# Tool half for a robot tool changer

## Who and why
- We sell robot-cell equipment by catalogue to small fabrication shops. They want one robot to swap grippers and welding guns unattended.
- Our robot half exists. Each tool needs a passive mating half.

## Targets
- 100 a year. Shop cost up to 700 dollars, first-year tooling up to 1,000.
- Payload 100 kg, centred 300 mm from the bearing face: 2 g in work, 4 g in an emergency stop.
- Six air lines at 8 bar, at least 5 mm clear bore. Fourteen circuits, 24 V DC, 5 A each.
- At most 3 kg, inside a 360 mm circle and 70 mm height, without hoses and cable plug.
- Dry, dusty indoor cells; RoHS.
- Worn latching surfaces can be replaced; contacts too, with the half on its tool.
- A jammed robot latch can be pushed back from outside.

## Robot half (fixed)
Its centre and bearing face are the datums. Front lies between two arms.
- Its body needs a three-armed opening: arms 120° apart, 84 mm wide, 114 mm long.
- In each arm a cam pulls up under a 10 mm round surface, 123 mm out and 18 mm below the face. It needs a round-ended space 16 mm wide, out to 127 mm.
- Two locating pins, 16.5 mm g6, 125 mm out, 75° each side of front.
- Ports at 16, 24 and 32° each side of front, 111, 91 and 111 mm out: 12 mm bores left, O-ring 4.5 mm deep; 11.8 mm spigots right. Their face stops 3 mm below the bearing face.
- Fourteen flat contacts level with the bearing face, on a 13 × 32 mm island 4 mm high, 86 mm in front: rows of 5, 4 and 5, 6.4 mm pitch, 3.7 mm apart.

## Tool and cell (fixed)
- Six M10 screws, 125 mm out, 15° each side of each arm. Two 6 mm dowels, 114 mm behind the centre, 107 mm apart.
- G 1/2 air ports: two fitted for hoses (G 1/4; G 1/2 with 60° cone), four closed.
- Cable plug to MIL-DTL-5015, size 22-14.

# The design

## What one latch has to hold

The emergency stop sets the load. At 4 g, 100 kg at 300 mm gives 100 × 4 × 9.81 × 0.3 = 1,177 N·m. Three latches at 123 mm share it, and the worst takes 1,177 / (1.5 × 0.123) = 6.4 kN. If the same stop also pulls straight off the face, each latch gets 3,924 / 3 = 1.3 kN more.

Air pushes the halves apart with 6 × 113 mm² × 0.8 N/mm² = 543 N. All of it acts at the front, so each front latch takes about 0.3 kN. The sum is 8.0 kN in a stop, and 4.2 kN at 2 g.

## Three strong blocks, joined by thin walls

The tool's screws stand in pairs beside each latch. I put a solid block at the end of each arm, so that the load runs from latch to block to two M10 screws at 4 kN each. The block tops are the three bearing pads, 55 mm above the tool. The side walls only tie the blocks together, and a solid front sector holds the air ports and the wiring.

| Choice | Taken | Alternative | Why it loses |
|---|---|---|---|
| Side walls | 3.5 mm, on a foot 11 mm wide and 8 mm high | 11 mm over the full height | four walls × 100 × 7.5 × 46 mm add 0.4 kg, which brings a 2.6 kg estimate to the 3 kg limit |
| Rim ports | two tiers, 14 and 35 mm up | one row | 27 mm seats at 8° spacing need a 387 mm circle |
| | | three tiers | staggered, 27 + 2 × 19 = 65 mm of rim and 10 mm of spigot, over 70 |
| Latching surface | hardened cross pin | ledge milled in the frame | a worn ledge scraps the frame |
| Frame | milled from plate | sand casting | patterns would use up the tooling money, and every seat still needs milling |
| Contacts | spring probes in sleeves | spring contacts soldered in | a worn one means taking the half off its tool |

## A latch pin that can come out again

Each pin is 9.98 mm in diameter and 40 mm long, and crosses a 16 mm slot. A keeper groove starts 3.5 mm inside one wall, so I count only the first 3.5 mm as support, on both sides. The span is then 19.5 mm, and a central 8 kN gives 8,000 × 19.5 / 4 / 97.6 mm³ = 400 MPa. Stainless 420, hardened through, yields at about 1,300 MPa. That land presses on the aluminium with 4,000 / (10 × 3.5) = 114 MPa.

The pin slides in from the side of the arm until its conical nose meets the floor of a blind seat. A small vent lets the trapped air out. A 4 mm spring pin, driven down from the pad, passes through the groove. To change a latch pin, the half comes off its tool, a punch drives the keeper up from below, and an M4 screw draws the pin.

Behind each slot a G 1/4 plug closes a radial hole, through which a rod pushes back a jammed cam. The plug's stud stops 1 mm short of the slot, so the cam keeps its travel.

## Locating next to a thin edge

The locating pins share their places with two mounting screws. Each bush therefore sits above a screw, and its 16.5 mm bore lets the 16 mm screw head pass. Only 1.25 mm of aluminium is left between the bush seat and the opening. A heavy press fit would overload that wall, so the bush has 0.02 mm of press in an H6 seat, a shoulder below and retaining compound.

## Air round a corner

Each line is two drillings: 9 mm down from the deck and 8 mm in from the rim. On the left, three screwed-in spigots enter the robot half by 7 mm. After the blend of the lead-in, their full diameter passes the middle of the O-ring by 0.7 mm. On the right, three bores hold O-rings in 14.2 mm grooves. With an 11.8 mm spigot the room is 1.2 mm for a 1.5 mm cord, a squeeze of 20%.

The spigots are narrowest at 6.2 mm. A 15 mm pilot centres each one, because a thread alone would not hold the nose within its 0.1 mm of radial room.

Four flanged plugs and the straight adapter seal on aluminium rings. The G 1/4 hose gets an elbow with a taper stud, which can be stopped at the angle the hose needs.

## Fourteen circuits through a 25 mm hole

The probes have 2.5 mm of travel. Docking uses 2 mm, so the pads meet before a contact bottoms. At 2 N each at most, they push back with up to 28 N. A worn probe pulls out of its sleeve from the docking face.

The sleeves' tails are soldered to a small board, whose tracks lead to a 14-way header. The harness plug measures 22.9 mm over its corners and passes the 25 mm wire bore. Block and harness are thus built and tested separately. Fourteen wires of 0.75 mm² go to the 19-way receptacle, and five sockets stay spare. Foam gaskets keep dust out at the contact block and the cover, and solid nitrile seals the receptacle.

## Cut from stock, 100 a year

| Piece | Material | Process | What it asks of the shape |
|---|---|---|---|
| Frame | aluminium 7075-T6 | milled, drilled, hard anodised | 12 mm radii in the opening's deep corners |
| Latch pins | stainless 420 | turned, hardened, ground | plain cylinder with one groove |
| Locating bushes | stainless 420 | turned, hardened, ground | a wall that can be ground inside and out |
| Spigots | aluminium 7075-T6 | turned, broached, hard anodised | nose and pilot cut in one chucking |
| Contact block | acetal | milled | open from above and below |
| Contact board | FR4 | etched, two layers of 3 oz copper | all parts soldered through holes |
| Wire cover | aluminium 5052-H32 | laser cut, countersunk, anodised | flat |
| Gaskets | nitrile foam and sheet | laser cut | flat |
| Label | polyester | cut from film | bends to the rim |

Probes, sleeves, connectors, fittings, seals and screws are bought.

## Building and servicing it

1. Latch pins, keepers, bushes and release plugs go into the frame.
2. Seals and spigots follow. Then comes the elbow, while it has room to swing, and then the other fittings.
3. Sleeves are pressed into the block and soldered to the board. The block goes up into its window from below.
4. The harness plug passes through the wire bore, the receptacle is screwed on, and the plug is pushed home from below.
5. Cover and gasket close the cavity. The probes go in from above, and the label goes on last.

## Check against the brief

- **Payload:** to be tested. The pins hold by calculation, at 400 of about 1,300 MPa, and 4 kN is little for an M10 screw, whose proof load is about 34 kN in grade 8.8. But the end blocks and the thin wall beside each bush are not worked out. Both must be before release, the wall with the 3.9 kN that a sideways stop puts on the locating pins.
- **Air, 8 bar:** to be tested for leaks. **Clear bore:** met, 6.2 mm at the narrowest where 5 mm is asked.
- **Fourteen circuits at 5 A:** to be tested. Probes are rated 8 A and sockets 13 A, but header and plug only 5 A, so heating with all ways loaded matters. The maker's rating for 14 loaded ways has to confirm 5 A, or a larger connector is needed.
- **Mass:** estimated at 2.6 kg; to be weighed.
- **Size:** met. The elbow reaches 160 mm from the centre, a 320 mm circle of the 360 allowed. The spigot tips stand 59 mm high, of 70.
- **Dust:** to be tested. **RoHS:** the receptacle is ordered in zinc alloy with trivalent passivation; the supplier's declaration is still needed, as it is for the other bought parts and the solder.
- **Replaceable latching surfaces and contacts:** met. An M4 screw draws each latch pin, and the probes pull out upward with the half on its tool.
- **Jammed latch:** access is there at all three arms; to be tested with the robot half.
- **Interfaces:** met for every size given. The opening's 12 mm corners are still to be checked against the robot half's body.
- **Cost:** not costed. Before release, quotes must be set against 700 dollars a piece and 1,000 of tooling, with the frame's many set-ups included. Stock material, flat sheet pieces and bought contacts serve it, and no piece needs a mould or die.

Three weaknesses remain, the first open until the frame is quoted. The rim has holes in ten directions, which alone means ten set-ups on a mill without a rotary axis. A bush is hard to draw, since only 0.24 mm of its lower edge shows past the counterbore. Changing a latch pin means taking the half off its tool.

design.py (build123d, millimetres) builds the pieces and their assembly, and ends with product, the parts list, where each made piece names the folder of its shop programs. Its other words: bodies: what moves as one, the first standing still; joins: how the copies of a body hold; joints: a tree, each at 0 in the pose drawn; stops: copies that meet at the end of a range; springs: their two ends; cables: drawn only; order: each copy with the way it comes from, and how far; show: about six seconds of the product at work; stands: false if it is held, hung or bolted down; mounted: what a wall, door or bench holds; part_of: the larger machine; yearly: how many are made in a year; spec: the ratings, loads, sizes and flows of such a product; tools: tool points with their payload. Part 1 of 2:

FILE: design.py
"""Tool half of a three-latch robot tool changer, with six air ports and fourteen sprung contacts."""
from math import copysign, cos, radians, sin, sqrt, tan

from build123d import *


# Frame. An angle is a direction in plan; "out" is measured along it from the centre, "side" to its left.
FRONT, REAR, LEFT, RIGHT = 270, 90, 210, 330
ARMS = (REAR, LEFT, RIGHT)
BAYS = (30, 150)  # the two empty sectors between the arms
RIM_R, OPENING_R = 137, 114
OPENING_HALF, WALL_HALF, FOOT_HALF = 42, 45.5, 53
PAD_Z, WALL_Z, DECK_Z, FOOT_Z = 55, 54, 49, 8
NOSE_R, CORNER_R = 18, 12
WALL_ROOT_R = NOSE_R - (WALL_HALF - OPENING_HALF)
LUG_HALF, LUG_ROOT_OUT, LUG_OUT = 61, 100, 109
LEAD_IN, SPOT_CLEAR, DRILL_POINT, JIG_POINT = 0.5, 3, 140, 118

# Tool face: six ISO 4762 M10 screws and two ISO 8734 6 mm dowels, which belong to the tool
BOLT_CIRCLE, BOLT_ANGLE, BOLT_D, COUNTERBORE_D = 250, 15, 11, 17
BOLT_SEAT_Z = 22
DOWEL_D, DOWEL_OUT, DOWEL_SIDE = 6, 114, 53.5

# Locating bushes for the round and the diamond pin of the robot half
BUSH_ANGLES = (LEFT - BOLT_ANGLE, RIGHT + BOLT_ANGLE)
BUSH_D, BUSH_BORE, BUSH_MOUTH_R = 19.5, 16.5, 1
BUSH_LENGTH, BUSH_SUNK, BUSH_PRESS = 10, 0.2, 0.02  # a light press in an H6 seat, which spares the pad's thin wall
BUSH_EASE = 0.025  # the bore is F7, so that a g6 pin still enters the pressed bush
BUSH_LEAD = (0.3, 1)  # lead-in, across and along
BUSH_SEAT_Z = PAD_Z - BUSH_SUNK - BUSH_LENGTH

# Latches: a cam of the robot half enters each slot and pulls up under the cross pin
SLOT_WIDTH, SLOT_OUT = 16, 127
RELIEF_OUT, RELIEF_Z = 131, 6
LATCH_D, LATCH_OUT, LATCH_Z = 10, 123, 37
LATCH_LENGTH, LATCH_PLAY, LATCH_DRILL = 40, 0.02, 9.8
LATCH_NOSE_D = 6  # the pin's conical nose stops on the floor of its blind seat, with the groove under the keeper
LATCH_GROOVE_D, LATCH_GROOVE_WIDTH, LATCH_GROOVE_R = 7.9, 5, 1
PULLER_THREAD_DEPTH, PULLER_DRILL_DEPTH = 6, 8.5  # M4 in the outer end, to draw a worn pin
LATCH_ENTRY = {REAR: -1, LEFT: -1, RIGHT: 1}  # the side of each arm from which its pin goes in
VENT_D, VENT_SIDE, VENT_SLOPE, VENT_DEPTH = 2.5, 20.5, 20, 13  # from the opening down to the seat's floor
KEEPER_D, KEEPER_BORE, KEEPER_OUT, KEEPER_SIDE = 4, 2.4, 129, 14
KEEPER_LENGTH, KEEPER_SEAT_Z, PUNCH_D = 24, 30.5, 3.3
RELEASE_Z, RELEASE_SEAT_OUT, RELEASE_SEAT_D, RELEASE_DIMPLE_D = 21, 136, 19, 6
RELEASE_STUD = 8  # its tip stays 1 behind the slot's end, which leaves the cam the whole slot

# Threads: major diameter, pitch, tap drill
G_HALF = (20.955, 1.814, 19)  # ISO 228 G 1/2
G_QUARTER = (13.157, 1.337, 11.8)  # ISO 228 G 1/4
M10_FINE, M4, M3 = (10, 1, 9), (4, 0.7, 3.3), (3, 0.5, 2.5)

# Air ports: angle from the front, radius of the face port, height of the rim port, height of the drilling between them,
# and depth of the rim port's tap hole
PORT_PATTERN = ((16, 111, 14, 14, 22), (24, 91, 35, 30, 20.5), (32, 111, 14, 14, 22))
SPIGOT_PORTS = [(FRONT - angle, *rest) for angle, *rest in PORT_PATTERN]
SOCKET_PORTS = [(FRONT + angle, *rest) for angle, *rest in PORT_PATTERN]
PORTS = SPIGOT_PORTS + SOCKET_PORTS
PORT_SEAT_OUT, PORT_SEAT_D = 136, 27
PORT_THREAD_DEPTH = 17.7  # 14 of full thread to ISO 1179-1, and two pitches for the tap's lead
PASSAGE_D, RISER_D, RISER_SUMP = 8, M10_FINE[2], 4.5
# The robot half has the same spigots and bores, on the opposite sides. Docked, the decks stand 3 apart:
MOUTH_D, MOUTH_DEPTH, SEAL_BORE = 16, 2, 12
SEAL_BORE_DEPTH, GROOVE_D, GROOVE_WIDTH, GROOVE_DEPTH, BORE_SEAL_INSIDE = 8, 14.2, 2, 5.5, 11.5
SPIGOT_D, SPIGOT_HEIGHT, SPIGOT_BORE = SEAL_BORE - 0.2, 10, 7
SPIGOT_LEAD, SPIGOT_BLEND_R = (0.5, 1.5), 2  # 18 degree lead-in to ISO 3601-2 for the robot half's O-ring, across and along
COLLAR_D, COLLAR_HEIGHT = 17.5, 2.5
PILOT_D, PILOT_LENGTH, PILOT_PLAY, PILOT_LEAD = 15, 4, 0.02, 0.3  # centres the spigot in an H7 seat
SPIGOT_SHANK, SPIGOT_RELIEF_D, SPIGOT_RELIEF, SPIGOT_KEY, SPIGOT_WAY = 15, 8.6, 2, 6, 6.2
SPIGOT_KEY_DEPTH, SPIGOT_THREAD_DEPTH = 6, 16.6
CORD, ROOT_SEAL_ROOM = 1.5, 1.2  # an O-ring lies under the pilot
PILOT_SEAT_DEPTH = PILOT_LENGTH + ROOT_SEAL_ROOM
RING_D, RING_BORE, RING_THICK, STUD_LENGTH = 26, 21.1, 1.5, 14  # DIN 7603 ring under the collar of a DIN 3852-2 form A stud
STUD_COLLAR, STUD_KEY = 4, 10
ADAPTER_LENGTH = 19.5
ELBOW_FLATS, ELBOW_HEIGHT, ELBOW_REACH, ELBOW_BRANCH = 19, 24, 15.5, 25
ELBOW_LEAN = 25  # its hose nut turns clear of the adapter's
ELBOW_STUD, ELBOW_ENTRY = 14, 10.5  # R 1/2 taper stud, DIN 3852-2 form C, which seals in the port's thread

# Contact block
BLOCK_OUT, BLOCK_WIDTH, BLOCK_LENGTH, BLOCK_R, BLOCK_TOP_Z = 86, 19, 38, 3, 57.5
WELL_WIDTH, WELL_LENGTH, WELL_R, WELL_FLOOR_Z = 15, 34, 2.2, 51
WINDOW_PLAY = 0.15
SHROUD_Z, FLANGE_THICK, FLANGE_PLAY = 38, 4, 0.5
BLOCK_SCREW_SIDE, BLOCK_THREAD_DEPTH, BLOCK_DRILL_DEPTH = 15.5, 8.6, 10
CAVITY_WIDTH, CAVITY_LENGTH, CAVITY_R, CAVITY_Z = 42, 48, 10.5, 35
COVER_LAP, COVER_THICK, COVER_PLAY, COVER_SEAT_Z, COVER_SCREW_SIDE, COVER_EAR = 3, 3, 0.3, 3.5, 28.5, 14
GASKET_THICK, GASKET_FITTED, FOAM_THICK, FOAM_FITTED = 1, 0.8, 1.5, 1
SPACER_D, SPACER_BORE, SPACER_HOLE = 6, 4.3, 6.4  # the block's screws clamp these, and not the plastic
SPACER_LENGTH = FLANGE_THICK + FOAM_FITTED
COVER_GASKET_Z = COVER_SEAT_Z + FOAM_FITTED  # the cover's ears seat on metal, and its gasket lies a step deeper
M3_CLEAR, M3_COUNTERSINK, M3_THREAD_DEPTH, M3_DRILL_DEPTH = 3.4, 6.72, 7.5, 9.5
WASHER_THICK = 0.8
BLOCK_Z = CAVITY_Z - SPACER_LENGTH

# Bought spring probes in rows of five, four and five; their heights count from the well's floor.
# Each pulls out upward from a sleeve that stays in the block.
# Docking takes 2 of their travel, so that the pads meet before a contact bottoms.
CONTACT_PITCH, ROW_PITCH, HEAD_D, HEAD_HEIGHT, HEAD_DOME = 6.4, 3.7, 4, 2, 0.8
CONTACTS = [(side * ROW_PITCH, (4 - k) * CONTACT_PITCH / 2) for k in range(9) for side in ((0,) if k % 2 else (-1, 1))]
TRAVEL = 2.5
SLEEVE_HOLE, SLEEVE_BORE, SLEEVE_DEPTH, SLEEVE_LENGTH, SLEEVE_COLLAR_D, SLEEVE_COLLAR = 3, 2.7, 15, 18, 3.8, 0.5
PRESS_RING_D, PRESS_RING_Z, DETENT_D, DETENT_Z, BAND = 3.08, -4, 2.62, -10, 2  # bands that grip the block and the probe
TAIL_D, TAIL_LENGTH = 1, 6
BARREL_D, BARREL_BORE, BARREL_DEPTH, BARREL_LENGTH = 2.65, 2.2, 13.5, 14
LIP_D, LIP_BORE, LIP_UNDER, LIP_TOP = 3.4, 1.6, 1, 1.5
PISTON_D, PISTON_LENGTH, NECK_D = BARREL_BORE - 0.05, 4, 1.5
SPRING_D, SPRING_WIRE = 2, 0.25  # 13 long when free: 1 N at rest, 2 N pressed home
SPRING_FITTED = BARREL_DEPTH + LIP_UNDER - PISTON_LENGTH
NECK_LENGTH = LIP_TOP - LIP_UNDER + TRAVEL
PLUNGER_Z = WELL_FLOOR_Z + LIP_UNDER - PISTON_LENGTH

# A board under the block leads the sleeves' tails to a Micro-Fit 3.0 header, which takes the harness's keyed plug.
# Their heights count downward from the board
BOARD_THICK, BOARD_SCREW_HOLE, TAIL_HOLE, PIN_HOLE = 1.6, 4.3, 1.2, 1.02
HEADER_BACK, HEADER_PITCH, HEADER_COLUMNS, PIN_D, PIN_TAIL = 19, 3, 7, 0.9, 3.2
HEADER_LENGTH, HEADER_WIDTH, HEADER_HEIGHT, PEG_SIDE, PEG_FRONT = 24.65, 7.4, 9.9, 12, 2.44
PLUG_LENGTH, PLUG_WIDTH, PLUG_HEIGHT, PLUG_NOSE, PLUG_PLAY = 21.85, 6.85, 7.4, 6.6, 0.1
CATCH_WIDTH, CATCH_Z, CATCH_PROUD, CATCH_RAMP = 4, 5.5, 0.7, 2.5
STEP_BACK, STEP_DEPTH = 15, 2  # the block's flange clears the header's solder joints
HEADER_PINS = [((k - HEADER_COLUMNS // 2) * HEADER_PITCH, row * HEADER_PITCH / 2) for row in (-1, 1) for k in range(HEADER_COLUMNS)]
HEADER_PEGS = [(way * PEG_SIDE, PEG_FRONT) for way in (-1, 1)]
BOARD_Z = BLOCK_Z - BOARD_THICK

# Receptacle: MIL-DTL-5015 MS3102 22-14S, coupling thread 1 3/8-18 UNEF
RECEPTACLE_Z, RECEPTACLE_SEAT_OUT, RECEPTACLE_SEAT, RECEPTACLE_SEAT_R = 23.5, 135, 43, 4.5
SHELL_FLANGE, SHELL_FLANGE_R, SHELL_FLANGE_THICK, SHELL_HOLES = 41.3, 4, 3.2, 31.75
SHELL_D, SHELL_NECK_D, SHELL_BORE, SHELL_FRONT = 34.9, 33.2, 30.5, 22.2
INSERT_D, INSERT_FRONT, SOCKET_PITCH, SOCKET_ENTRY = 26, 21, 5, 2.2
SHELL_BACK_D, SHELL_BACK, SHELL_HOLE, SHELL_HOLE_DEPTH = 31.5, 8, 32, 16
WIRE_BORE, WIRE_BORE_Z, WIRE_BORE_DEPTH = 25, 21, 30
SOCKET_D, SOCKET_FRONT, SOCKET_BACK, CUP_BORE, CUP_DEPTH = 2.8, 17, 12, 1.5, 3
SOCKET_ROW = SOCKET_PITCH * sqrt(3) / 2
SOCKETS = [((k - (4 - abs(row)) / 2) * SOCKET_PITCH, row * SOCKET_ROW) for row in range(-2, 3) for k in range(5 - abs(row))]
WIRED_TO = (3, 0, 4, 1, 5, 2, 6, 12, 8, 13, 9, 14, 10, 15)  # each header pin's socket, so that no wires cross
WIRE_D, WIRE_BEND, WIRE_LAYER, WIRE_BOW = 1.4, 4.5, 1.6, 6

# Blank type label on the left of the rim
LABEL_ANGLE, LABEL_ARC, LABEL_HEIGHT, LABEL_Z, LABEL_THICK = 215, 12, 47, 5, 0.2


def plan(angle, out, side=0):
    """The plan position that lies so far out along a direction, and so far to its left."""
    a = radians(angle)
    return out * cos(a) - side * sin(a), out * sin(a) + side * cos(a)


def rim_plane(angle, out, z):
    """An upright plane that looks away from the centre, with its y upward."""
    return Plane((*plan(angle, out), z), x_dir=(*plan(angle, 0, 1), 0), z_dir=(*plan(angle, 1), 0))


def latch_plane(arm, side=0):
    """A plane across an arm's latch pin that looks toward the side it enters from."""
    way = LATCH_ENTRY[arm]
    return Plane((*plan(arm, LATCH_OUT, way * side), LATCH_Z), x_dir=(0, 0, 1), z_dir=(*plan(arm, 0, way), 0))


def vent_plane(arm):
    """The mouth of the vent that slopes down from the opening to the blind end of an arm's latch seat."""
    slope = radians(VENT_SLOPE)
    return Plane(latch_plane(arm, -VENT_SIDE).origin, z_dir=(*plan(arm, -cos(slope)), sin(slope))).offset(VENT_DEPTH)


def upward(x, y, z):
    return Plane((x, y, z))


def downward(x, y, z):
    return Plane((x, y, z), x_dir=(1, 0, 0), z_dir=(0, 0, -1))


def point_length(d, point=DRILL_POINT):
    return d / 2 / tan(radians(point / 2))


LATCH_DEPTH = WALL_HALF + LATCH_LENGTH / 2 - point_length(LATCH_DRILL - LATCH_NOSE_D, JIG_POINT)  # to the seat's cone
BOLTS = [plan(arm + way * BOLT_ANGLE, BOLT_CIRCLE / 2) for arm in ARMS for way in (-1, 1)]
BUSHES = [plan(angle, BOLT_CIRCLE / 2) for angle in BUSH_ANGLES]
DOWELS = [plan(REAR, DOWEL_OUT, way * DOWEL_SIDE) for way in (-1, 1)]
KEEPERS = [plan(arm, KEEPER_OUT, LATCH_ENTRY[arm] * KEEPER_SIDE) for arm in ARMS]
SPIGOTS = [plan(angle, out) for angle, out, *_ in SPIGOT_PORTS]
SEAL_BORES = [plan(angle, out) for angle, out, *_ in SOCKET_PORTS]
BLOCK_AT = (0, -BLOCK_OUT)
BLOCK_SCREWS = [(way * BLOCK_SCREW_SIDE, -BLOCK_OUT) for way in (-1, 1)]
COVER_SCREWS = [(way * COVER_SCREW_SIDE, -BLOCK_OUT) for way in (-1, 1)]
SHELL_SCREWS = [(a * SHELL_HOLES / 2, b * SHELL_HOLES / 2) for a, b in ((-1, -1), (1, -1), (1, 1), (-1, 1))]
PROBES = [(x, y - BLOCK_OUT) for x, y in CONTACTS]
RECEPTACLE = rim_plane(FRONT, RECEPTACLE_SEAT_OUT + GASKET_FITTED, RECEPTACLE_Z)
HEADER = downward(0, HEADER_BACK - BLOCK_OUT, BOARD_Z)
PORT_SEATS = [rim_plane(angle, PORT_SEAT_OUT, z) for angle, _, z, *_ in PORTS]
ELBOW_SEAT, ADAPTER_SEAT, PLUG_SEATS = PORT_SEATS[1], PORT_SEATS[2], [PORT_SEATS[0], *PORT_SEATS[3:]]
RING_SEATS = [ADAPTER_SEAT, *PLUG_SEATS]
ELBOW_PLACE = ELBOW_SEAT.location * Rot(Z=180 - ELBOW_LEAN)


# Sketches

def half_section(*points):
    """A section through (radius, height) points, to be revolved about z."""
    with BuildSketch(Plane.XZ) as section:
        with BuildLine():
            Polyline(*points, close=True)
        make_face()
    return section.sketch


def sector_sketch(angle, half, radius=0):
    """The 120 degree sector between two arms of that half width."""
    apex, far = half / sin(radians(60)), 2 * RIM_R
    with BuildSketch() as sector:
        Polygon(plan(angle, apex), plan(angle - 60, far, half), plan(angle + 60, far, -half), align=None)
        if radius:
            fillet(sector.vertices().sort_by_distance((0, 0))[0], radius)
    return sector.sketch


def wall_sketch():
    """The outside of the frame above its foot."""
    bays = [sector_sketch(bay, WALL_HALF, WALL_ROOT_R) for bay in BAYS]
    with BuildSketch() as outline:
        Circle(RIM_R)
        add(bays, mode=Mode.SUBTRACT)
    return outline.sketch


def foot_sketch():
    """The foot that stiffens the thin walls, with the two dowel lugs."""
    bays = [sector_sketch(bay, FOOT_HALF, CORNER_R) for bay in BAYS]
    lug = [(FOOT_HALF, LUG_ROOT_OUT), (LUG_HALF, LUG_OUT), (LUG_HALF, 2 * RIM_R)]
    with BuildSketch() as outline:
        Circle(RIM_R + CORNER_R)
        add(bays, mode=Mode.SUBTRACT)
        Polygon(*lug, *[(-x, y) for x, y in reversed(lug)], align=None)
        Circle(RIM_R, mode=Mode.INTERSECT)
        fillet([outline.vertices().sort_by_distance((way * FOOT_HALF, LUG_ROOT_OUT))[0] for way in (-1, 1)], CORNER_R)
    return outline.sketch


def opening_sketch():
    """The Y that the robot half enters."""
    sectors = [sector_sketch(angle, OPENING_HALF, NOSE_R) for angle in (*BAYS, FRONT)]
    with BuildSketch() as opening:
        Circle(OPENING_R)
        add(sectors, mode=Mode.SUBTRACT)
        fillet([v for v in opening.vertices() if Vector(v).length > OPENING_R - 1], CORNER_R)
    return opening.sketch


def slots_sketch(out):
    """The three round-ended latch slots, reaching so far out."""
    with BuildSketch() as slots:
        with PolarLocations(out - SLOT_WIDTH, len(ARMS), REAR):
            SlotOverall(2 * SLOT_WIDTH, SLOT_WIDTH)
    return slots.sketch


def pads_sketch():
    """The tops of the three end blocks, on which the robot half bears."""
    walls, deck, slots = wall_sketch(), sector_sketch(FRONT, OPENING_HALF), slots_sketch(SLOT_OUT)
    with BuildSketch() as pads:
        add(walls)
        Circle(OPENING_R, mode=Mode.SUBTRACT)
        add([deck, slots], mode=Mode.SUBTRACT)
    return pads.sketch


def block_sketch(grow=0):
    with BuildSketch() as block:
        RectangleRounded(BLOCK_WIDTH + 2 * grow, BLOCK_LENGTH + 2 * grow, BLOCK_R + grow)
    return block.sketch


def well_sketch():
    with BuildSketch() as well:
        RectangleRounded(WELL_WIDTH, WELL_LENGTH, WELL_R)
    return well.sketch


def cavity_sketch(grow=0):
    with BuildSketch() as cavity:
        RectangleRounded(CAVITY_WIDTH + 2 * grow, CAVITY_LENGTH + 2 * grow, CAVITY_R + grow)
    return cavity.sketch


def cover_sketch(grow=0):
    """The cavity's cover with its two screw ears."""
    lid = cavity_sketch(COVER_LAP + grow)
    with BuildSketch() as cover:
        add(lid)
        SlotCenterToCenter(2 * COVER_SCREW_SIDE, COVER_EAR + 2 * grow)
        fillet([v for v in cover.vertices() if abs(v.Y) < COVER_EAR and abs(v.X) < COVER_SCREW_SIDE - 1], 2 - grow)
    return cover.sketch


def plug_nose_sketch(grow=0):
    """The nose of the harness's plug; two cut corners let it in one way only."""
    with BuildSketch() as nose:
        Rectangle(HEADER_COLUMNS * HEADER_PITCH - LEAD_IN + 2 * grow, 2 * HEADER_PITCH - LEAD_IN + 2 * grow)
        chamfer(nose.vertices().group_by(Axis.Y)[0], 1)
    return nose.sketch


def receptacle_seat_sketch():
    with BuildSketch() as seat:
        RectangleRounded(RECEPTACLE_SEAT, RECEPTACLE_SEAT, RECEPTACLE_SEAT_R)
    return seat.sketch


# Hole features of the piece being built. A mouth is a plane that looks out of the hole.

def sink(mouths, *flank):
    """Revolves a hole's flank and cuts it at each mouth."""
    section = half_section((0, flank[0][1]), *flank)
    cutter = Solid.revolve(section.face(), 360, Axis.Z)
    add([mouth.location * cutter for mouth in mouths], mode=Mode.SUBTRACT)


def bore(mouths, d, depth, start=0):
    """Flat-bottomed holes."""
    sink(mouths, (d / 2, -start), (d / 2, -depth), (0, -depth))


def drill(mouths, d, depth, point=DRILL_POINT):
    """Holes that end in the drill's point."""
    sink(mouths, (d / 2, 0), (d / 2, -depth), (0, -depth - point_length(d, point)))


def tap(mouths, size, depth, drilled):
    """Blind tapped holes."""
    major, _, core = size
    sink(mouths, (major / 2, 0), (major / 2, -depth), (core / 2, -depth), (core / 2, -drilled), (0, -drilled - point_length(core)))


def lead_in(mouths, d, start=0):
    """45 degree chamfers where holes begin."""
    sink(mouths, (d / 2 + LEAD_IN, -start), (d / 2 - LEAD_IN, -start - 2 * LEAD_IN), (0, -start - 2 * LEAD_IN))


def hexagon(z, across, height, mode=Mode.ADD):
    """A hexagon from that height on, or its socket."""
    with BuildSketch(Plane.XY.offset(z)) as flats:
        RegularPolygon(across / 2, 6, major_radius=False)
    extrude(flats.sketch, height, mode=mode)


# Made pieces

def make_frame():
    foot, walls, pads, opening = foot_sketch(), wall_sketch(), pads_sketch(), opening_sketch()
    slots, reliefs, front = slots_sketch(SLOT_OUT), slots_sketch(RELIEF_OUT), sector_sketch(FRONT, 0)
    wire_room = ((cover_sketch(COVER_PLAY), COVER_SEAT_Z), (cavity_sketch(COVER_LAP + COVER_PLAY), COVER_GASKET_Z),
                 (cavity_sketch(), CAVITY_Z), (block_sketch(WINDOW_PLAY), DECK_Z))
    with BuildPart() as frame:
        # Foot, body, side walls and pads
        extrude(foot, FOOT_Z, dir=(0, 0, 1))
        extrude(walls, DECK_Z, dir=(0, 0, 1))
        with BuildSketch(Plane.XY.offset(DECK_Z)):
            add(walls)
            add(front, mode=Mode.SUBTRACT)
        extrude(amount=WALL_Z - DECK_Z)
        extrude(pads, PAD_Z, dir=(0, 0, 1))

        # Opening and latch slots
        for cut, height in ((opening, PAD_Z), (slots, PAD_Z), (reliefs, RELIEF_Z)):
            extrude(cut, height, dir=(0, 0, 1), mode=Mode.SUBTRACT)
        chamfer(frame.edges().group_by(Axis.Z)[-1], LEAD_IN)

        # Mounting holes, bush seats and dowel holes
        with Locations(*[(x, y, PAD_Z) for x, y in BOLTS]):
            CounterBoreHole(BOLT_D / 2, COUNTERBORE_D / 2, PAD_Z - BOLT_SEAT_Z)
        bore([upward(*at, PAD_Z) for at in BUSHES], BUSH_D, PAD_Z - BUSH_SEAT_Z)
        dowels = [downward(*at, 0) for at in DOWELS]
        bore(dowels, DOWEL_D, FOOT_Z)
        lead_in(dowels, DOWEL_D)

        # Blind latch pin seats with their vents, and keeper holes with a punch hole below
        entries = [latch_plane(arm, WALL_HALF) for arm in ARMS]
        drill(entries, LATCH_DRILL, LATCH_DEPTH, JIG_POINT)
        bore(entries, LATCH_D, LATCH_DEPTH)
        lead_in(entries, LATCH_D)
        drill([vent_plane(arm) for arm in ARMS], VENT_D, VENT_DEPTH, JIG_POINT)
        drill([upward(*at, PAD_Z) for at in KEEPERS], KEEPER_D, PAD_Z - KEEPER_SEAT_Z)
        bore([downward(*at, 0) for at in KEEPERS], PUNCH_D, KEEPER_SEAT_Z)

        # G 1/4 holes through which a stuck cam is pushed back
        releases = [rim_plane(arm, RELEASE_SEAT_OUT, RELEASE_Z) for arm in ARMS]
        bore(releases, RELEASE_SEAT_D, 0, start=-SPOT_CLEAR)
        bore(releases, G_QUARTER[0], RELEASE_SEAT_OUT - OPENING_R)

        # Six L-shaped air passages, each from a G 1/2 rim port up to the deck
        bore(PORT_SEATS, PORT_SEAT_D, 0, start=-SPOT_CLEAR)
        bore(PORT_SEATS, G_HALF[0], PORT_THREAD_DEPTH)
        for angle, out, z, passage_z, drilled in PORT_PATTERN:
            pair = (FRONT - angle, FRONT + angle)
            bore([rim_plane(a, PORT_SEAT_OUT, z) for a in pair], G_HALF[2], drilled)
            drill([upward(*plan(a, out), DECK_Z) for a in pair], RISER_D, DECK_Z - passage_z + RISER_SUMP)
            bore([rim_plane(a, PORT_SEAT_OUT, passage_z) for a in pair], PASSAGE_D, PORT_SEAT_OUT - out)

        # Spigot threads and pilot seats on the left, seal bores with their O-ring grooves on the right
        left, right = [upward(*at, DECK_Z) for at in SPIGOTS], [upward(*at, DECK_Z) for at in SEAL_BORES]
        bore(left, M10_FINE[0], SPIGOT_THREAD_DEPTH)
        bore(left, PILOT_D, PILOT_SEAT_DEPTH)
        lead_in(left, PILOT_D)
        bore(right, MOUTH_D, MOUTH_DEPTH)
        bore(right, SEAL_BORE, SEAL_BORE_DEPTH)
        bore(right, GROOVE_D, GROOVE_DEPTH, start=GROOVE_DEPTH - GROOVE_WIDTH)
        lead_in(right, MOUTH_D)
        lead_in(right, SEAL_BORE, start=MOUTH_DEPTH)

        # Cover seat, wire cavity and the contact block's window, from below
        for outline, height in wire_room:
            with BuildSketch(upward(*BLOCK_AT, 0)):
                add(outline)
            extrude(amount=height, mode=Mode.SUBTRACT)
        deck = frame.faces().filter_by(Plane.XY).filter_by_position(Axis.Z, DECK_Z - 0.1, DECK_Z + 0.1)[0]
        chamfer(deck.inner_wires().sort_by(SortBy.LENGTH)[-1].edges(), LEAD_IN)
        tap([downward(*at, CAVITY_Z) for at in BLOCK_SCREWS], M4, BLOCK_THREAD_DEPTH, BLOCK_DRILL_DEPTH)
        tap([downward(*at, COVER_SEAT_Z) for at in COVER_SCREWS], M3, M3_THREAD_DEPTH, M3_DRILL_DEPTH)

        # Seat for the MS3102 flange, and the wire bore behind it
        seat = rim_plane(FRONT, RECEPTACLE_SEAT_OUT, RECEPTACLE_Z)
        extrude(seat * receptacle_seat_sketch(), SPOT_CLEAR, mode=Mode.SUBTRACT)
        bore([seat], SHELL_HOLE, SHELL_HOLE_DEPTH)
        lead_in([seat], SHELL_HOLE)
        bore([rim_plane(FRONT, RECEPTACLE_SEAT_OUT, WIRE_BORE_Z)], WIRE_BORE, WIRE_BORE_DEPTH)
        tap([Plane(seat.location * Pos(*at)) for at in SHELL_SCREWS], M3, M3_THREAD_DEPTH, M3_DRILL_DEPTH)
    return frame.part


def make_latch_pin():
    r, end = (LATCH_D - LATCH_PLAY) / 2, LATCH_LENGTH / 2
    cone = point_length(2 * (r - LEAD_IN) - LATCH_NOSE_D, JIG_POINT)
    section = half_section((0, -end), (LATCH_NOSE_D / 2, -end), (r - LEAD_IN, cone - end), (r, cone + LEAD_IN - end),
                           (r, end - LEAD_IN), (r - LEAD_IN, end), (0, end))
    with BuildPart() as pin:
        revolve(section)
        # Groove for the keeper
        with BuildSketch(Plane.XZ), Locations((LATCH_GROOVE_D / 2, KEEPER_SIDE)):
            RectangleRounded(LATCH_D, LATCH_GROOVE_WIDTH, LATCH_GROOVE_R, align=(Align.MIN, Align.CENTER))
        revolve(mode=Mode.SUBTRACT)
        tap([upward(0, 0, LATCH_LENGTH / 2)], M4, PULLER_THREAD_DEPTH, PULLER_DRILL_DEPTH)
    return pin.part


def make_locating_bush():
    inner, outer = (BUSH_BORE + BUSH_EASE) / 2, (BUSH_D + BUSH_PRESS) / 2
    section = half_section((inner, 0), (outer - BUSH_LEAD[0], 0), (outer, BUSH_LEAD[1]), (outer, BUSH_LENGTH), (inner, BUSH_LENGTH))
    with BuildPart() as bush:
        revolve(section)
        fillet(bush.edges().group_by(Axis.Z)[-1].sort_by(SortBy.LENGTH)[0], BUSH_MOUTH_R)
    return bush.part


def make_spigot():
    thread, relief, pilot, nose = M10_FINE[0] / 2, SPIGOT_RELIEF_D / 2, (PILOT_D - PILOT_PLAY) / 2, SPIGOT_D / 2
    thread_top, ramp = -PILOT_LENGTH - SPIGOT_RELIEF, SPIGOT_HEIGHT - SPIGOT_LEAD[1]
    section = half_section(
        (0, -SPIGOT_SHANK), (relief, -SPIGOT_SHANK), (thread, thread - relief - SPIGOT_SHANK), (thread, thread_top),
        (relief, thread_top), (relief, -PILOT_LENGTH), (pilot - PILOT_LEAD, -PILOT_LENGTH), (pilot, PILOT_LEAD - PILOT_LENGTH),
        (pilot, 0), (COLLAR_D / 2, 0), (COLLAR_D / 2, COLLAR_HEIGHT - LEAD_IN), (COLLAR_D / 2 - LEAD_IN, COLLAR_HEIGHT),
        (nose, COLLAR_HEIGHT), (nose, ramp), (nose - SPIGOT_LEAD[0], SPIGOT_HEIGHT), (0, SPIGOT_HEIGHT))
    with BuildPart() as spigot:
        revolve(section)
        fillet(spigot.edges().filter_by(GeomType.CIRCLE).group_by(Axis.Z)[-2], SPIGOT_BLEND_R)
        drill([upward(0, 0, SPIGOT_HEIGHT)], SPIGOT_BORE, SPIGOT_HEIGHT - COLLAR_HEIGHT)
        Hole(SPIGOT_WAY / 2)
        # Hexagon for the key that screws it home
        hexagon(COLLAR_HEIGHT, SPIGOT_KEY, -SPIGOT_KEY_DEPTH, Mode.SUBTRACT)
    return spigot.part


def make_contact_block():
    flange, body, top = cavity_sketch(-FLANGE_PLAY), block_sketch(), BLOCK_TOP_Z - BLOCK_Z
    with BuildPart() as block:
        extrude(flange, FLANGE_THICK)
        extrude(body, top)
        chamfer(block.edges().group_by(Axis.Z)[-1], LEAD_IN)
        # A well guards the contact heads, a shroud the sleeves' tails
        for start, end in ((WELL_FLOOR_Z, BLOCK_TOP_Z), (BLOCK_Z, SHROUD_Z)):
            extrude(Pos(Z=start - BLOCK_Z) * well_sketch(), end - start, mode=Mode.SUBTRACT)
        with Locations((0, STEP_BACK)):
            Box(CAVITY_WIDTH, CAVITY_LENGTH, STEP_DEPTH, align=(Align.CENTER, Align.MIN, Align.MIN), mode=Mode.SUBTRACT)
        with Locations(*CONTACTS):
            Hole(SLEEVE_HOLE / 2)
        with GridLocations(2 * BLOCK_SCREW_SIDE, 0, 2, 1):
            Hole(SPACER_HOLE / 2)
    return block.part


def make_contact_board():
    outline = cavity_sketch(-FLANGE_PLAY)
    with BuildPart() as board:
        extrude(outline, BOARD_THICK)
        with Locations(*CONTACTS):
            Hole(TAIL_HOLE / 2)
        with Locations((0, -HEADER_BACK)), Locations(*HEADER_PINS, *HEADER_PEGS):
            Hole(PIN_HOLE / 2)
        with GridLocations(2 * BLOCK_SCREW_SIDE, 0, 2, 1):
            Hole(BOARD_SCREW_HOLE / 2)
    return board.part


def make_wire_cover():
    outline = cover_sketch()
    with BuildPart() as cover:
        extrude(outline, COVER_THICK)
        with Locations((0, 0, COVER_THICK)), GridLocations(2 * COVER_SCREW_SIDE, 0, 2, 1):
            CounterSinkHole(M3_CLEAR / 2, M3_COUNTERSINK / 2, counter_sink_angle=90)
    return cover.part


def make_cover_gasket():
    outline, window = cavity_sketch(COVER_LAP), cavity_sketch()
    with BuildPart() as gasket:
        extrude(outline, FOAM_THICK)
        extrude(window, FOAM_THICK, mode=Mode.SUBTRACT)
    return gasket.part


def make_block_gasket():
    outline, window = cavity_sketch(-FLANGE_PLAY), block_sketch(WINDOW_PLAY)
    with BuildPart() as gasket:
        extrude(outline, FOAM_THICK)
        extrude(window, FOAM_THICK, mode=Mode.SUBTRACT)
        with GridLocations(2 * BLOCK_SCREW_SIDE, 0, 2, 1):
            Hole(SPACER_HOLE / 2)
    return gasket.part


def shell_flange_sketch():
    with BuildSketch() as flange:
        RectangleRounded(SHELL_FLANGE, SHELL_FLANGE, SHELL_FLANGE_R)
        with Locations(*SHELL_SCREWS):
            Circle(M3_CLEAR / 2, mode=Mode.SUBTRACT)
    return flange.sketch


def make_receptacle_gasket():
    flange = shell_flange_sketch()
    with BuildPart() as part:
        extrude(flange, GASKET_THICK)
        Hole(SHELL_HOLE / 2)
    return part.part


def make_label():
    """Bent round the rim, from the x axis on."""
    section = half_section((RIM_R, 0), (RIM_R + LABEL_THICK, 0), (RIM_R + LABEL_THICK, LABEL_HEIGHT), (RIM_R, LABEL_HEIGHT))
    with BuildPart() as label:
        revolve(section, revolution_arc=LABEL_ARC)
    return label.part


# Bought pieces

def ring(outside, inside, height):
    with BuildPart() as part:
        with BuildSketch():
            Circle(outside / 2)
            Circle(inside / 2, mode=Mode.SUBTRACT)
        extrude(amount=height)
    return part.part


def socket_screw(d, length, head_d, head, key, key_depth):
    """A cap screw or a flanged plug."""
    edge = head / 6
    section = half_section((0, -length), (d / 2 - edge, -length), (d / 2, edge - length), (d / 2, 0), (head_d / 2, 0),
                           (head_d / 2, head - edge), (head_d / 2 - edge, head), (0, head))
    with BuildPart() as screw:
        revolve(section)
        hexagon(head, key, -key_depth, Mode.SUBTRACT)
    return screw.part


def make_port_plug():
    return socket_screw(G_HALF[0], STUD_LENGTH, head_d=RING_D, head=STUD_COLLAR, key=STUD_KEY, key_depth=7.5)


def make_release_plug():
    blank = socket_screw(G_QUARTER[0], RELEASE_STUD, head_d=18, head=3, key=6, key_depth=6)
    with BuildPart() as plug:
        add(blank)
        sink([downward(0, 0, -RELEASE_STUD)], (RELEASE_DIMPLE_D / 2, 0), (0, -point_length(RELEASE_DIMPLE_D)))
    return plug.part


def make_block_screw():
    return socket_screw(M4[0], length=14, head_d=7, head=4, key=3, key_depth=2.2)


def make_receptacle_screw():
    return socket_screw(M3[0], length=10, head_d=5.5, head=3, key=2.5, key_depth=1.6)


def make_cover_screw(length=8):
    shank, head = M3[0] / 2, M3_COUNTERSINK / 2
    section = half_section((0, -length), (shank, -length), (shank, shank - head), (head, 0), (0, 0))
    with BuildPart() as screw:
        revolve(section)
        hexagon(0, 2, -1.3, Mode.SUBTRACT)
    return screw.part


def make_block_washer():
    return ring(9, 4.3, WASHER_THICK)


def make_block_spacer():
    return ring(SPACER_D, SPACER_BORE, SPACER_LENGTH)


def make_sealing_ring():
    return ring(RING_D, RING_BORE, RING_THICK)


def make_keeper_pin(slit=0.6):
    with BuildPart() as pin:
        Cylinder(KEEPER_D / 2, KEEPER_LENGTH, align=(Align.CENTER, Align.CENTER, Align.MIN))
        chamfer(pin.edges().filter_by(GeomType.CIRCLE), 0.3)
        Hole(KEEPER_BORE / 2)
        Box(KEEPER_D, slit, KEEPER_LENGTH, align=(Align.MIN, Align.CENTER, Align.MIN), mode=Mode.SUBTRACT)
    return pin.part


def o_ring(inside):
    with BuildPart() as seal:
        Torus((inside + CORD) / 2, CORD / 2)
    return seal.part


def make_spigot_seal():
    return o_ring(PILOT_D - 2 * CORD)


def make_bore_seal():
    return o_ring(BORE_SEAL_INSIDE)


def make_adapter(throat_d=12, cone_d=17.5):
    cone = (cone_d - throat_d) / 2 / tan(radians(30))
    with BuildPart() as adapter:
        with BuildSketch(Plane.XY.offset(-STUD_LENGTH)):
            Circle(G_HALF[0] / 2)
        extrude(amount=STUD_LENGTH + ADAPTER_LENGTH)
        chamfer(adapter.edges().filter_by(GeomType.CIRCLE), 1)
        # 60 degree cone seat for the hose
        sink([upward(0, 0, ADAPTER_LENGTH)], (cone_d / 2, 0), (throat_d / 2, -cone), (0, -cone))
        # The collar covers the sealing ring, and the air way takes the plugs' key
        Cylinder(RING_D / 2, STUD_COLLAR, align=(Align.CENTER, Align.CENTER, Align.MIN))
        hexagon(-STUD_LENGTH, STUD_KEY, STUD_LENGTH + ADAPTER_LENGTH, Mode.SUBTRACT)
    return adapter.part


def make_elbow(edge_r=4, bead_d=24, bead=1.5, boss_d=15.5, boss=14, air_way=8):
    """Its origin lies in the port's seat."""
    branch, shoulder = Plane.YZ.shift_origin((0, 0, ELBOW_REACH)), ELBOW_STUD - ELBOW_ENTRY
    with BuildPart() as elbow:
        # Forged body with its spanner flats and a round shoulder
        with BuildSketch(Plane.XY.offset(shoulder)):
            Rectangle(ELBOW_FLATS, ELBOW_FLATS)
        extrude(amount=ELBOW_HEIGHT - shoulder)
        fillet(elbow.edges().filter_by_position(Axis.Z, shoulder + bead, ELBOW_HEIGHT), edge_r)
        with BuildSketch(Plane.XY.offset(shoulder)):
            Circle(bead_d / 2)
        extrude(amount=bead)
        # Taper stud, at its gauge diameter
        with BuildSketch(Plane.XY.offset(-ELBOW_ENTRY)):
            Circle(G_HALF[0] / 2)
        extrude(amount=ELBOW_STUD)
        chamfer(elbow.edges().sort_by(Axis.Z)[0], 1)
        # Branch with its G 1/4 hose thread
        for d, length in ((boss_d, boss), (G_QUARTER[0], ELBOW_BRANCH)):
            with BuildSketch(branch):
                Circle(d / 2)
            extrude(amount=length)
        chamfer(elbow.edges().sort_by(Axis.X)[-1], 1)
        bore([downward(0, 0, -ELBOW_ENTRY)], 1.5 * air_way, ELBOW_ENTRY + ELBOW_REACH + air_way / 2 + 1)
        bore([branch.offset(ELBOW_BRANCH)], air_way, ELBOW_BRANCH)
    return elbow.part


def make_contact_sleeve():
    body, inner, tail, end = SLEEVE_HOLE / 2, SLEEVE_BORE / 2, TAIL_D / 2, -SLEEVE_LENGTH - TAIL_LENGTH
    press_ring = [(body, PRESS_RING_Z - LEAD_IN), (PRESS_RING_D / 2, PRESS_RING_Z),
                  (PRESS_RING_D / 2, PRESS_RING_Z + BAND), (body, PRESS_RING_Z + BAND)]
    detent = [(inner, DETENT_Z + BAND + LEAD_IN), (DETENT_D / 2, DETENT_Z + BAND), (DETENT_D / 2, DETENT_Z), (inner, DETENT_Z - LEAD_IN)]
    section = half_section(
        (0, end), (tail / 2, end), (tail, end + LEAD_IN), (tail, -SLEEVE_LENGTH), (body - LEAD_IN, -SLEEVE_LENGTH),
        (body, 2 * LEAD_IN - SLEEVE_LENGTH), *press_ring, (body, 0), (SLEEVE_COLLAR_D / 2, 0), (SLEEVE_COLLAR_D / 2, SLEEVE_COLLAR),
        (inner, SLEEVE_COLLAR), *detent, (inner, -SLEEVE_DEPTH), (0, -SLEEVE_DEPTH))
    with BuildPart() as sleeve:
        revolve(section)
    return sleeve.part


def make_contact_barrel(lead=0.3):
    body, inner = BARREL_D / 2, BARREL_BORE / 2
    section = half_section(
        (0, -BARREL_LENGTH), (body - lead, -BARREL_LENGTH), (body, lead - BARREL_LENGTH), (body, SLEEVE_COLLAR),
        (LIP_D / 2, SLEEVE_COLLAR), (LIP_D / 2, LIP_TOP), (LIP_BORE / 2, LIP_TOP), (LIP_BORE / 2, LIP_UNDER), (inner, LIP_UNDER),
        (inner, -BARREL_DEPTH), (0, -BARREL_DEPTH))
    with BuildPart() as barrel:
        revolve(section)
    return barrel.part


def make_contact_plunger():
    under = PISTON_LENGTH + NECK_LENGTH
    top = under + HEAD_HEIGHT
    with BuildPart() as plunger:
        with BuildSketch(Plane.XZ):
            with BuildLine():
                Polyline((0, top), (0, 0), (PISTON_D / 2, 0), (PISTON_D / 2, PISTON_LENGTH), (NECK_D / 2, PISTON_LENGTH),
                         (NECK_D / 2, under), (HEAD_D / 2, under), (HEAD_D / 2, top - HEAD_DOME))
                TangentArc((0, top), (HEAD_D / 2, top - HEAD_DOME), tangent=(1, 0))
            make_face()
        revolve()
    return plunger.part


def make_contact_spring():
    return ring(SPRING_D, SPRING_D - 2 * SPRING_WIRE, SPRING_FITTED)


def make_board_header():
    mouth, side, floor = plug_nose_sketch(PLUG_PLAY), HEADER_WIDTH / 2, HEADER_HEIGHT - PLUG_NOSE - PLUG_PLAY
    with BuildPart() as header:
        Box(HEADER_LENGTH, HEADER_WIDTH, HEADER_HEIGHT, align=(Align.CENTER, Align.CENTER, Align.MIN))
        extrude(Pos(Z=floor) * mouth, HEADER_HEIGHT, mode=Mode.SUBTRACT)
        for places, top in ((HEADER_PINS, floor + PLUG_NOSE - 1), (HEADER_PEGS, 0)):
            with BuildSketch(Plane.XY.offset(-PIN_TAIL)), Locations(*places):
                Circle(PIN_D / 2)
            extrude(amount=PIN_TAIL + top)
        # Ramp for the plug's catch
        with BuildSketch(Plane.YZ):
            Polygon((side, CATCH_Z), (side + CATCH_PROUD, CATCH_Z), (side, CATCH_Z + CATCH_RAMP), align=None)
        extrude(amount=CATCH_WIDTH / 2, both=True)
    return header.part


def make_harness_plug(arm=1, root=1.5, hook=1.5):
    nose, top, barb = plug_nose_sketch(), HEADER_HEIGHT + PLUG_HEIGHT, CATCH_Z - PLUG_PLAY / 2
    tip = HEADER_WIDTH / 2 + PLUG_PLAY
    inner = tip + CATCH_PROUD
    with BuildPart() as plug:
        with Locations((0, 0, HEADER_HEIGHT)):
            Box(PLUG_LENGTH, PLUG_WIDTH, PLUG_HEIGHT, align=(Align.CENTER, Align.CENTER, Align.MIN))
        extrude(Pos(Z=HEADER_HEIGHT) * nose, -PLUG_NOSE)
        with Locations((0, 0, top)), Locations(*HEADER_PINS):
            CounterBoreHole(PIN_D / 2, CUP_BORE / 2, CUP_DEPTH)
        # Catch
        with BuildSketch(Plane.YZ):
            Polygon((PLUG_WIDTH / 2, top), (PLUG_WIDTH / 2, top - root), (inner, top - root), (inner, barb), (tip, barb),
                    (inner, barb - hook), (inner + arm, barb - hook), (inner + arm, top), align=None)
        extrude(amount=CATCH_WIDTH / 2, both=True)
    return plug.part


def make_receptacle_shell(neck=6, floor=8, key=1.6):
    flange = shell_flange_sketch()
    section = half_section(
        (0, -SHELL_BACK), (SHELL_BACK_D / 2, -SHELL_BACK), (SHELL_BACK_D / 2, 1), (SHELL_NECK_D / 2, 1), (SHELL_NECK_D / 2, neck),
        (SHELL_D / 2, neck + 1), (SHELL_D / 2, SHELL_FRONT - 1), (SHELL_NECK_D / 2, SHELL_FRONT), (SHELL_BORE / 2, SHELL_FRONT),
        (SHELL_BORE / 2, floor), (0, floor))
    with BuildPart() as shell:
        extrude(flange, SHELL_FLANGE_THICK)
        revolve(section)
        Hole(INSERT_D / 2)
        # Polarising key
        with Locations((0, SHELL_BORE / 2, floor)):
            Box(key, key, INSERT_FRONT - floor, align=(Align.CENTER, Align.CENTER, Align.MIN))
    return shell.part


def make_receptacle_insert():
    with BuildPart() as insert:
        with BuildSketch(Plane.XY.offset(-SHELL_BACK)):
            Circle(INSERT_D / 2)
        extrude(amount=SHELL_BACK + INSERT_FRONT)
        with Locations(downward(0, 0, -SHELL_BACK)), Locations(*SOCKETS):
            CounterBoreHole(SOCKET_ENTRY / 2, SOCKET_D / 2, SHELL_BACK + SOCKET_FRONT)
    return insert.part


def make_receptacle_socket(pin_d=1.6, pin_depth=10):
    with BuildPart() as socket:
        with BuildSketch(Plane.XY.offset(-SOCKET_BACK)):
            Circle(SOCKET_D / 2)
        extrude(amount=SOCKET_BACK + SOCKET_FRONT)
        bore([upward(0, 0, SOCKET_FRONT)], pin_d, pin_depth)
        bore([downward(0, 0, -SOCKET_BACK)], CUP_BORE, CUP_DEPTH)
    return socket.part


def wire(pin, socket):
    """From the plug down to the cavity's floor, forward, and up through the bore into a socket's cup.
    The wires bow to both sides, which gives slack to pull the plug and lets a finger through to its catch."""
    back = HEADER.from_local_coords((*pin, HEADER_HEIGHT + PLUG_HEIGHT))
    cup = RECEPTACLE.from_local_coords((*socket, CUP_DEPTH / 2 - SOCKET_BACK))
    low = back.Z - WIRE_BEND - (WIRE_LAYER if pin[1] < 0 else 0)
    down, forward = [0, 0, -1], [0, -1, 0]
    route = [
        ([back.X, back.Y, back.Z + CUP_DEPTH / 2], down),
        ([back.X, back.Y, low + WIRE_BEND], down),
        ([back.X, back.Y - WIRE_BEND, low], forward),
        ([back.X + copysign(WIRE_BOW, pin[0]), -BLOCK_OUT, low], forward),
        ([cup.X, -BLOCK_OUT - CAVITY_LENGTH / 2 - WIRE_BEND, cup.Z], forward),
        (list(cup), forward)]
    return {"d": WIRE_D, "finish": "white plastic", "through": [["frame", *point] for point in route]}


def listed_thread(size, male, start, end):
    return {"male": male, "d": size[0], "pitch": size[1], "from": list(start), "to": list(end)}

if __name__ == "__main__":
    latch_pin, keeper_pin, bush, release_plug = make_latch_pin(), make_keeper_pin(), make_locating_bush(), make_release_plug()
    spigot, spigot_seal, bore_seal = make_spigot(), make_spigot_seal(), make_bore_seal()
    port_plug, sealing_ring = make_port_plug(), make_sealing_ring()
    sleeve, barrel, plunger, spring = make_contact_sleeve(), make_contact_barrel(), make_contact_plunger(), make_contact_spring()
    block_screw, block_washer, block_spacer = make_block_screw(), make_block_washer(), make_block_spacer()
    socket, receptacle_screw, cover_screw = make_receptacle_socket(), make_receptacle_screw(), make_cover_screw()
    squeeze, foam_squeeze = (GASKET_THICK - GASKET_FITTED) / 2, (FOAM_THICK - FOAM_FITTED) / 2
    assembly = Compound(children=[
        Location() * make_frame(),  # Frame-1
        *[latch_plane(arm).location * latch_pin for arm in ARMS],  # Latch pin
        *[Location((*at, KEEPER_SEAT_Z), (0, 0, arm)) * keeper_pin for arm, at in zip(ARMS, KEEPERS)],  # Keeper pin
        *[Location((*at, BUSH_SEAT_Z)) * bush for at in BUSHES],  # Locating bush
        *[rim_plane(arm, RELEASE_SEAT_OUT, RELEASE_Z).location * release_plug for arm in ARMS],  # Release plug
        *[Location((*at, DECK_Z)) * spigot for at in SPIGOTS],  # Spigot
        *[Location((*at, DECK_Z - PILOT_LENGTH - ROOT_SEAL_ROOM / 2)) * spigot_seal for at in SPIGOTS],  # Spigot seal
        *[Location((*at, DECK_Z - GROOVE_DEPTH + GROOVE_WIDTH / 2)) * bore_seal for at in SEAL_BORES],  # Bore seal
        *[seat.location * sealing_ring for seat in RING_SEATS],  # Sealing ring
        *[seat.offset(RING_THICK).location * port_plug for seat in PLUG_SEATS],  # Port plug
        ELBOW_PLACE * make_elbow(),  # Elbow-1
        ADAPTER_SEAT.offset(RING_THICK).location * make_adapter(),  # Adapter-1
        Location((*BLOCK_AT, BLOCK_Z)) * make_contact_block(),  # Contact block-1
        Location((*BLOCK_AT, BLOCK_Z + FLANGE_THICK - foam_squeeze)) * make_block_gasket(),  # Block gasket-1
        *[Location((*at, BLOCK_Z)) * block_spacer for at in BLOCK_SCREWS],  # Block spacer
        *[downward(*at, BOARD_Z).location * block_washer for at in BLOCK_SCREWS],  # Block washer
        *[downward(*at, BOARD_Z - WASHER_THICK).location * block_screw for at in BLOCK_SCREWS],  # Block screw
        *[Location((*at, WELL_FLOOR_Z)) * sleeve for at in PROBES],  # Contact sleeve
        *[Location((*at, WELL_FLOOR_Z)) * barrel for at in PROBES],  # Contact barrel
        *[Location((*at, WELL_FLOOR_Z - BARREL_DEPTH)) * spring for at in PROBES],  # Contact spring
        *[Location((*at, PLUNGER_Z)) * plunger for at in PROBES],  # Contact plunger
        downward(*BLOCK_AT, BLOCK_Z).location * make_contact_board(),  # Contact board-1
        HEADER.location * make_board_header(),  # Board header-1
        HEADER.location * make_harness_plug(),  # Harness plug-1
        RECEPTACLE.offset(squeeze - GASKET_THICK).location * make_receptacle_gasket(),  # Receptacle gasket-1
        RECEPTACLE.location * make_receptacle_shell(),  # Receptacle shell-1
        RECEPTACLE.location * make_receptacle_insert(),  # Receptacle insert-1
        *[RECEPTACLE.location * Pos(*at) * socket for at in SOCKETS],  # Receptacle socket
        *[RECEPTACLE.location * Pos(*at, SHELL_FLANGE_THICK) * receptacle_screw for at in SHELL_SCREWS],  # Receptacle screw
        Location((*BLOCK_AT, COVER_SEAT_Z - foam_squeeze)) * make_cover_gasket(),  # Cover gasket-1
        downward(*BLOCK_AT, COVER_SEAT_Z).location * make_wire_cover(),  # Wire cover-1
        *[downward(*at, COVER_SEAT_Z - COVER_THICK).location * cover_screw for at in COVER_SCREWS],  # Cover screw
        Location((0, 0, LABEL_Z), (0, 0, LABEL_ANGLE)) * make_label(),  # Label-1
    ])


def copies(name, count):
    return [f"{name}-{k}" for k in range(1, count + 1)]


def step(names, way, travel):
    return {"put": [names] if isinstance(names, str) else names, "from": list(way), "travel": travel}


def radial(angle):
    return [*plan(angle, 1), 0]


ABOVE, BELOW = (0, 0, 1), (0, 0, -1)
NUMBERS = range(1, len(CONTACTS) + 1)
MS3102 = "box receptacle to MS3102 22-14S, RoHS version in olive zinc alloy with trivalent passivation, 19 solder sockets, 13 A"
PROBE = "spring contact probe for 4 mm centres, barrel 2.65, domed head 4, stroke 2.5, 1 to 2 N, 8 A"
STUD = listed_thread(G_HALF, True, (0, 0, 0), (0, 0, -STUD_LENGTH))
YELLOW_ZINC = "#d2bd7c zinc steel"  # trivalent passivation, dyed yellow
FITTINGS = ["Adapter-1", *copies("Port plug", len(PLUG_SEATS))]
INLETS = [[*at, DECK_Z + SPIGOT_HEIGHT - 1] for at in SPIGOTS] + [[*at, DECK_Z - 1] for at in SEAL_BORES]
OUTLETS = [[*plan(angle, PORT_SEAT_OUT - PORT_THREAD_DEPTH), z] for angle, _, z, *_ in PORTS]  # behind the plugs of the four spare ports
OUTLETS[1] = list((ELBOW_PLACE * Pos(ELBOW_BRANCH - 6, 0, ELBOW_REACH)).position)
OUTLETS[2] = list(ADAPTER_SEAT.offset(ADAPTER_LENGTH - 6).origin)

product = {
    "name": "Robot tool changer, tool half, 14 contacts and 6 air ports",
    "yearly": 100,
    "part_of": "robot tool changer",
    "pieces": {
        "Frame": {"folder": "frame", "material": "aluminium 7075-T6", "finish": "#3a311f anodised",
                  "threads": [listed_thread(M10_FINE, False, (*at, DECK_Z - PILOT_SEAT_DEPTH), (*at, DECK_Z - SPIGOT_THREAD_DEPTH))
                              for at in SPIGOTS]},
        "Latch pin": {"folder": "latch_pin", "material": "stainless steel 420", "finish": "stainless steel"},
        "Locating bush": {"folder": "locating_bush", "material": "stainless steel 420", "finish": "stainless steel"},
        "Spigot": {"folder": "spigot", "material": "aluminium 7075-T6", "finish": "#332c20 anodised",
                   "threads": [listed_thread(M10_FINE, True, (0, 0, -PILOT_LENGTH - SPIGOT_RELIEF), (0, 0, -SPIGOT_SHANK))]},
        "Contact block": {"folder": "contact_block", "material": "acetal (POM)", "finish": "black plastic"},
        "Contact board": {"folder": "contact_board", "material": "FR4", "finish": "green plastic"},
        "Wire cover": {"folder": "wire_cover", "material": "aluminium 5052-H32", "finish": "#3a311f anodised"},
        "Cover gasket": {"folder": "cover_gasket", "material": "foam", "finish": "black rubber"},  # closed-cell nitrile
        "Block gasket": {"folder": "block_gasket", "material": "foam", "finish": "black rubber"},  # closed-cell nitrile
        "Receptacle gasket": {"folder": "receptacle_gasket", "material": "rubber NBR", "finish": "black rubber"},
        "Label": {"folder": "label", "material": "PET", "finish": "#dcc68e plastic"},
        "Contact sleeve": {"bought": "probe receptacle for a 2.65 barrel, with collar, press ring and solder pin, 8 A",
                           "material": "brass", "finish": "gold", "grams": 0.4},
        "Contact barrel": {"bought": PROBE, "material": "brass", "finish": "gold", "grams": 0.3},
        "Contact plunger": {"bought": PROBE, "material": "brass", "finish": "gold", "grams": 0.35},
        "Contact spring": {"bought": PROBE, "material": "stainless steel", "finish": "stainless steel", "grams": 0.04},
        "Board header": {"bought": "Micro-Fit 3.0 header 43045-1412, 14 ways, 5 A", "material": "PA6", "finish": "black plastic", "grams": 2.4},
        "Harness plug": {"bought": "Micro-Fit 3.0 keyed plug 43025-1400 with 14 crimp contacts, 5 A",
                         "material": "PA6", "finish": "black plastic", "grams": 2.6},
        "Keeper pin": {"bought": "spring pin ISO 8752 4x24", "material": "spring steel", "finish": "steel", "grams": 1.4},  # 4.4 across when free
        "Release plug": {"bought": "screw plug G1/4, short 8 mm stud", "material": "steel", "finish": YELLOW_ZINC, "grams": 13,
                         "threads": [listed_thread(G_QUARTER, True, (0, 0, 0), (0, 0, -RELEASE_STUD))]},
        "Port plug": {"bought": "flanged hexagon socket plug G1/2, DIN 908", "material": "steel", "finish": YELLOW_ZINC, "grams": 46, "threads": [STUD]},
        "Adapter": {"bought": "straight adapter G1/2 x G1/2 with collar, 60 degree cone and 10 mm hexagon socket",
                    "material": "steel", "finish": YELLOW_ZINC, "grams": 68, "threads": [STUD]},
        "Elbow": {"bought": "male elbow R1/2 x G1/4, taper stud precoated with PTFE sealant, 16 bar",
                  "material": "brass", "finish": "#8f6a2a brass", "grams": 78,
                  "threads": [listed_thread(G_HALF, True, (0, 0, ELBOW_STUD - ELBOW_ENTRY), (0, 0, -ELBOW_ENTRY))]},
        "Sealing ring": {"bought": "sealing washer DIN 7603 A 21x26x1.5, soft aluminium", "material": "aluminium", "finish": "aluminium", "grams": 0.7},
        "Spigot seal": {"bought": "ORING 12x1.5", "material": "rubber NBR"},
        "Bore seal": {"bought": "ORING 11.5x1.5", "material": "rubber NBR"},
        "Receptacle shell": {"bought": MS3102, "material": "aluminium", "finish": "#75602c paint", "grams": 30},
        "Receptacle insert": {"bought": MS3102, "material": "bakelite", "finish": "#27508f plastic", "grams": 18},
        "Receptacle socket": {"bought": MS3102, "material": "brass", "finish": "gold", "grams": 1.3},
        "Receptacle screw": {"bought": "ISO4762 M3x10", "finish": "zinc steel"},
        "Block screw": {"bought": "ISO4762 M4x14"},
        "Block spacer": {"bought": "spacer sleeve 4.3 x 6 x 5", "material": "steel", "finish": "zinc steel", "grams": 0.5},
        "Block washer": {"bought": "ISO7089 M4"},
        "Cover screw": {"bought": "ISO10642 M3x8"},
    },
    "bodies": {"frame": ["Frame-1"], **{f"plunger {k}": [f"Contact plunger-{k}"] for k in NUMBERS}},
    # Screws, spigots and release plugs take medium threadlocker, and the bushes retaining compound.
    "joins": [
        *[[name, "Frame-1", "press"] for name in copies("Keeper pin", 3) + copies("Locating bush", 2)],
        *[[f"Contact sleeve-{k}", "Contact block-1", "press"] for k in NUMBERS],
        *[[f"Contact barrel-{k}", f"Contact sleeve-{k}", "press"] for k in NUMBERS],  # the sleeve's springy detent, about 5 N
        *[[name, "Contact board-1", "solder"] for name in [*copies("Contact sleeve", len(CONTACTS)), "Board header-1"]],
        ["Harness plug-1", "Board header-1", "snap"],
        ["Label-1", "Frame-1", "glue"],  # self-adhesive film that takes its curve from the rim
    ],
    # This half is passive and has no drives: the robot half's contacts press the plungers in as it docks.
    "joints": [{"name": f"contact {k}", "type": "slide", "on": "frame", "moves": f"plunger {k}", "at": [*at, PLUNGER_Z],
                "axis": list(BELOW), "range": [0, TRAVEL]} for k, at in zip(NUMBERS, PROBES)],
    "stops": [{"joint": f"contact {k}", "at": end, "between": [f"Contact plunger-{k}", f"Contact barrel-{k}"]}
              for k in NUMBERS for end in (0, TRAVEL)],
    "springs": [{"copy": f"Contact spring-{k}", "from": ["frame", [*at, WELL_FLOOR_Z - BARREL_DEPTH]],
                 "to": [f"plunger {k}", [*at, PLUNGER_Z]]} for k, at in zip(NUMBERS, PROBES)],
    # One rail, 24 V DC, fused in the robot's supply, passes through at 5 A a contact at most; nothing here draws from it.
    # Each way runs probe, sleeve, board track, header, plug, 0.75 mm2 PTFE wire, receptacle socket. Five sockets are spare.
    "cables": [wire(pin, SOCKETS[k]) for pin, k in zip(HEADER_PINS, WIRED_TO)],
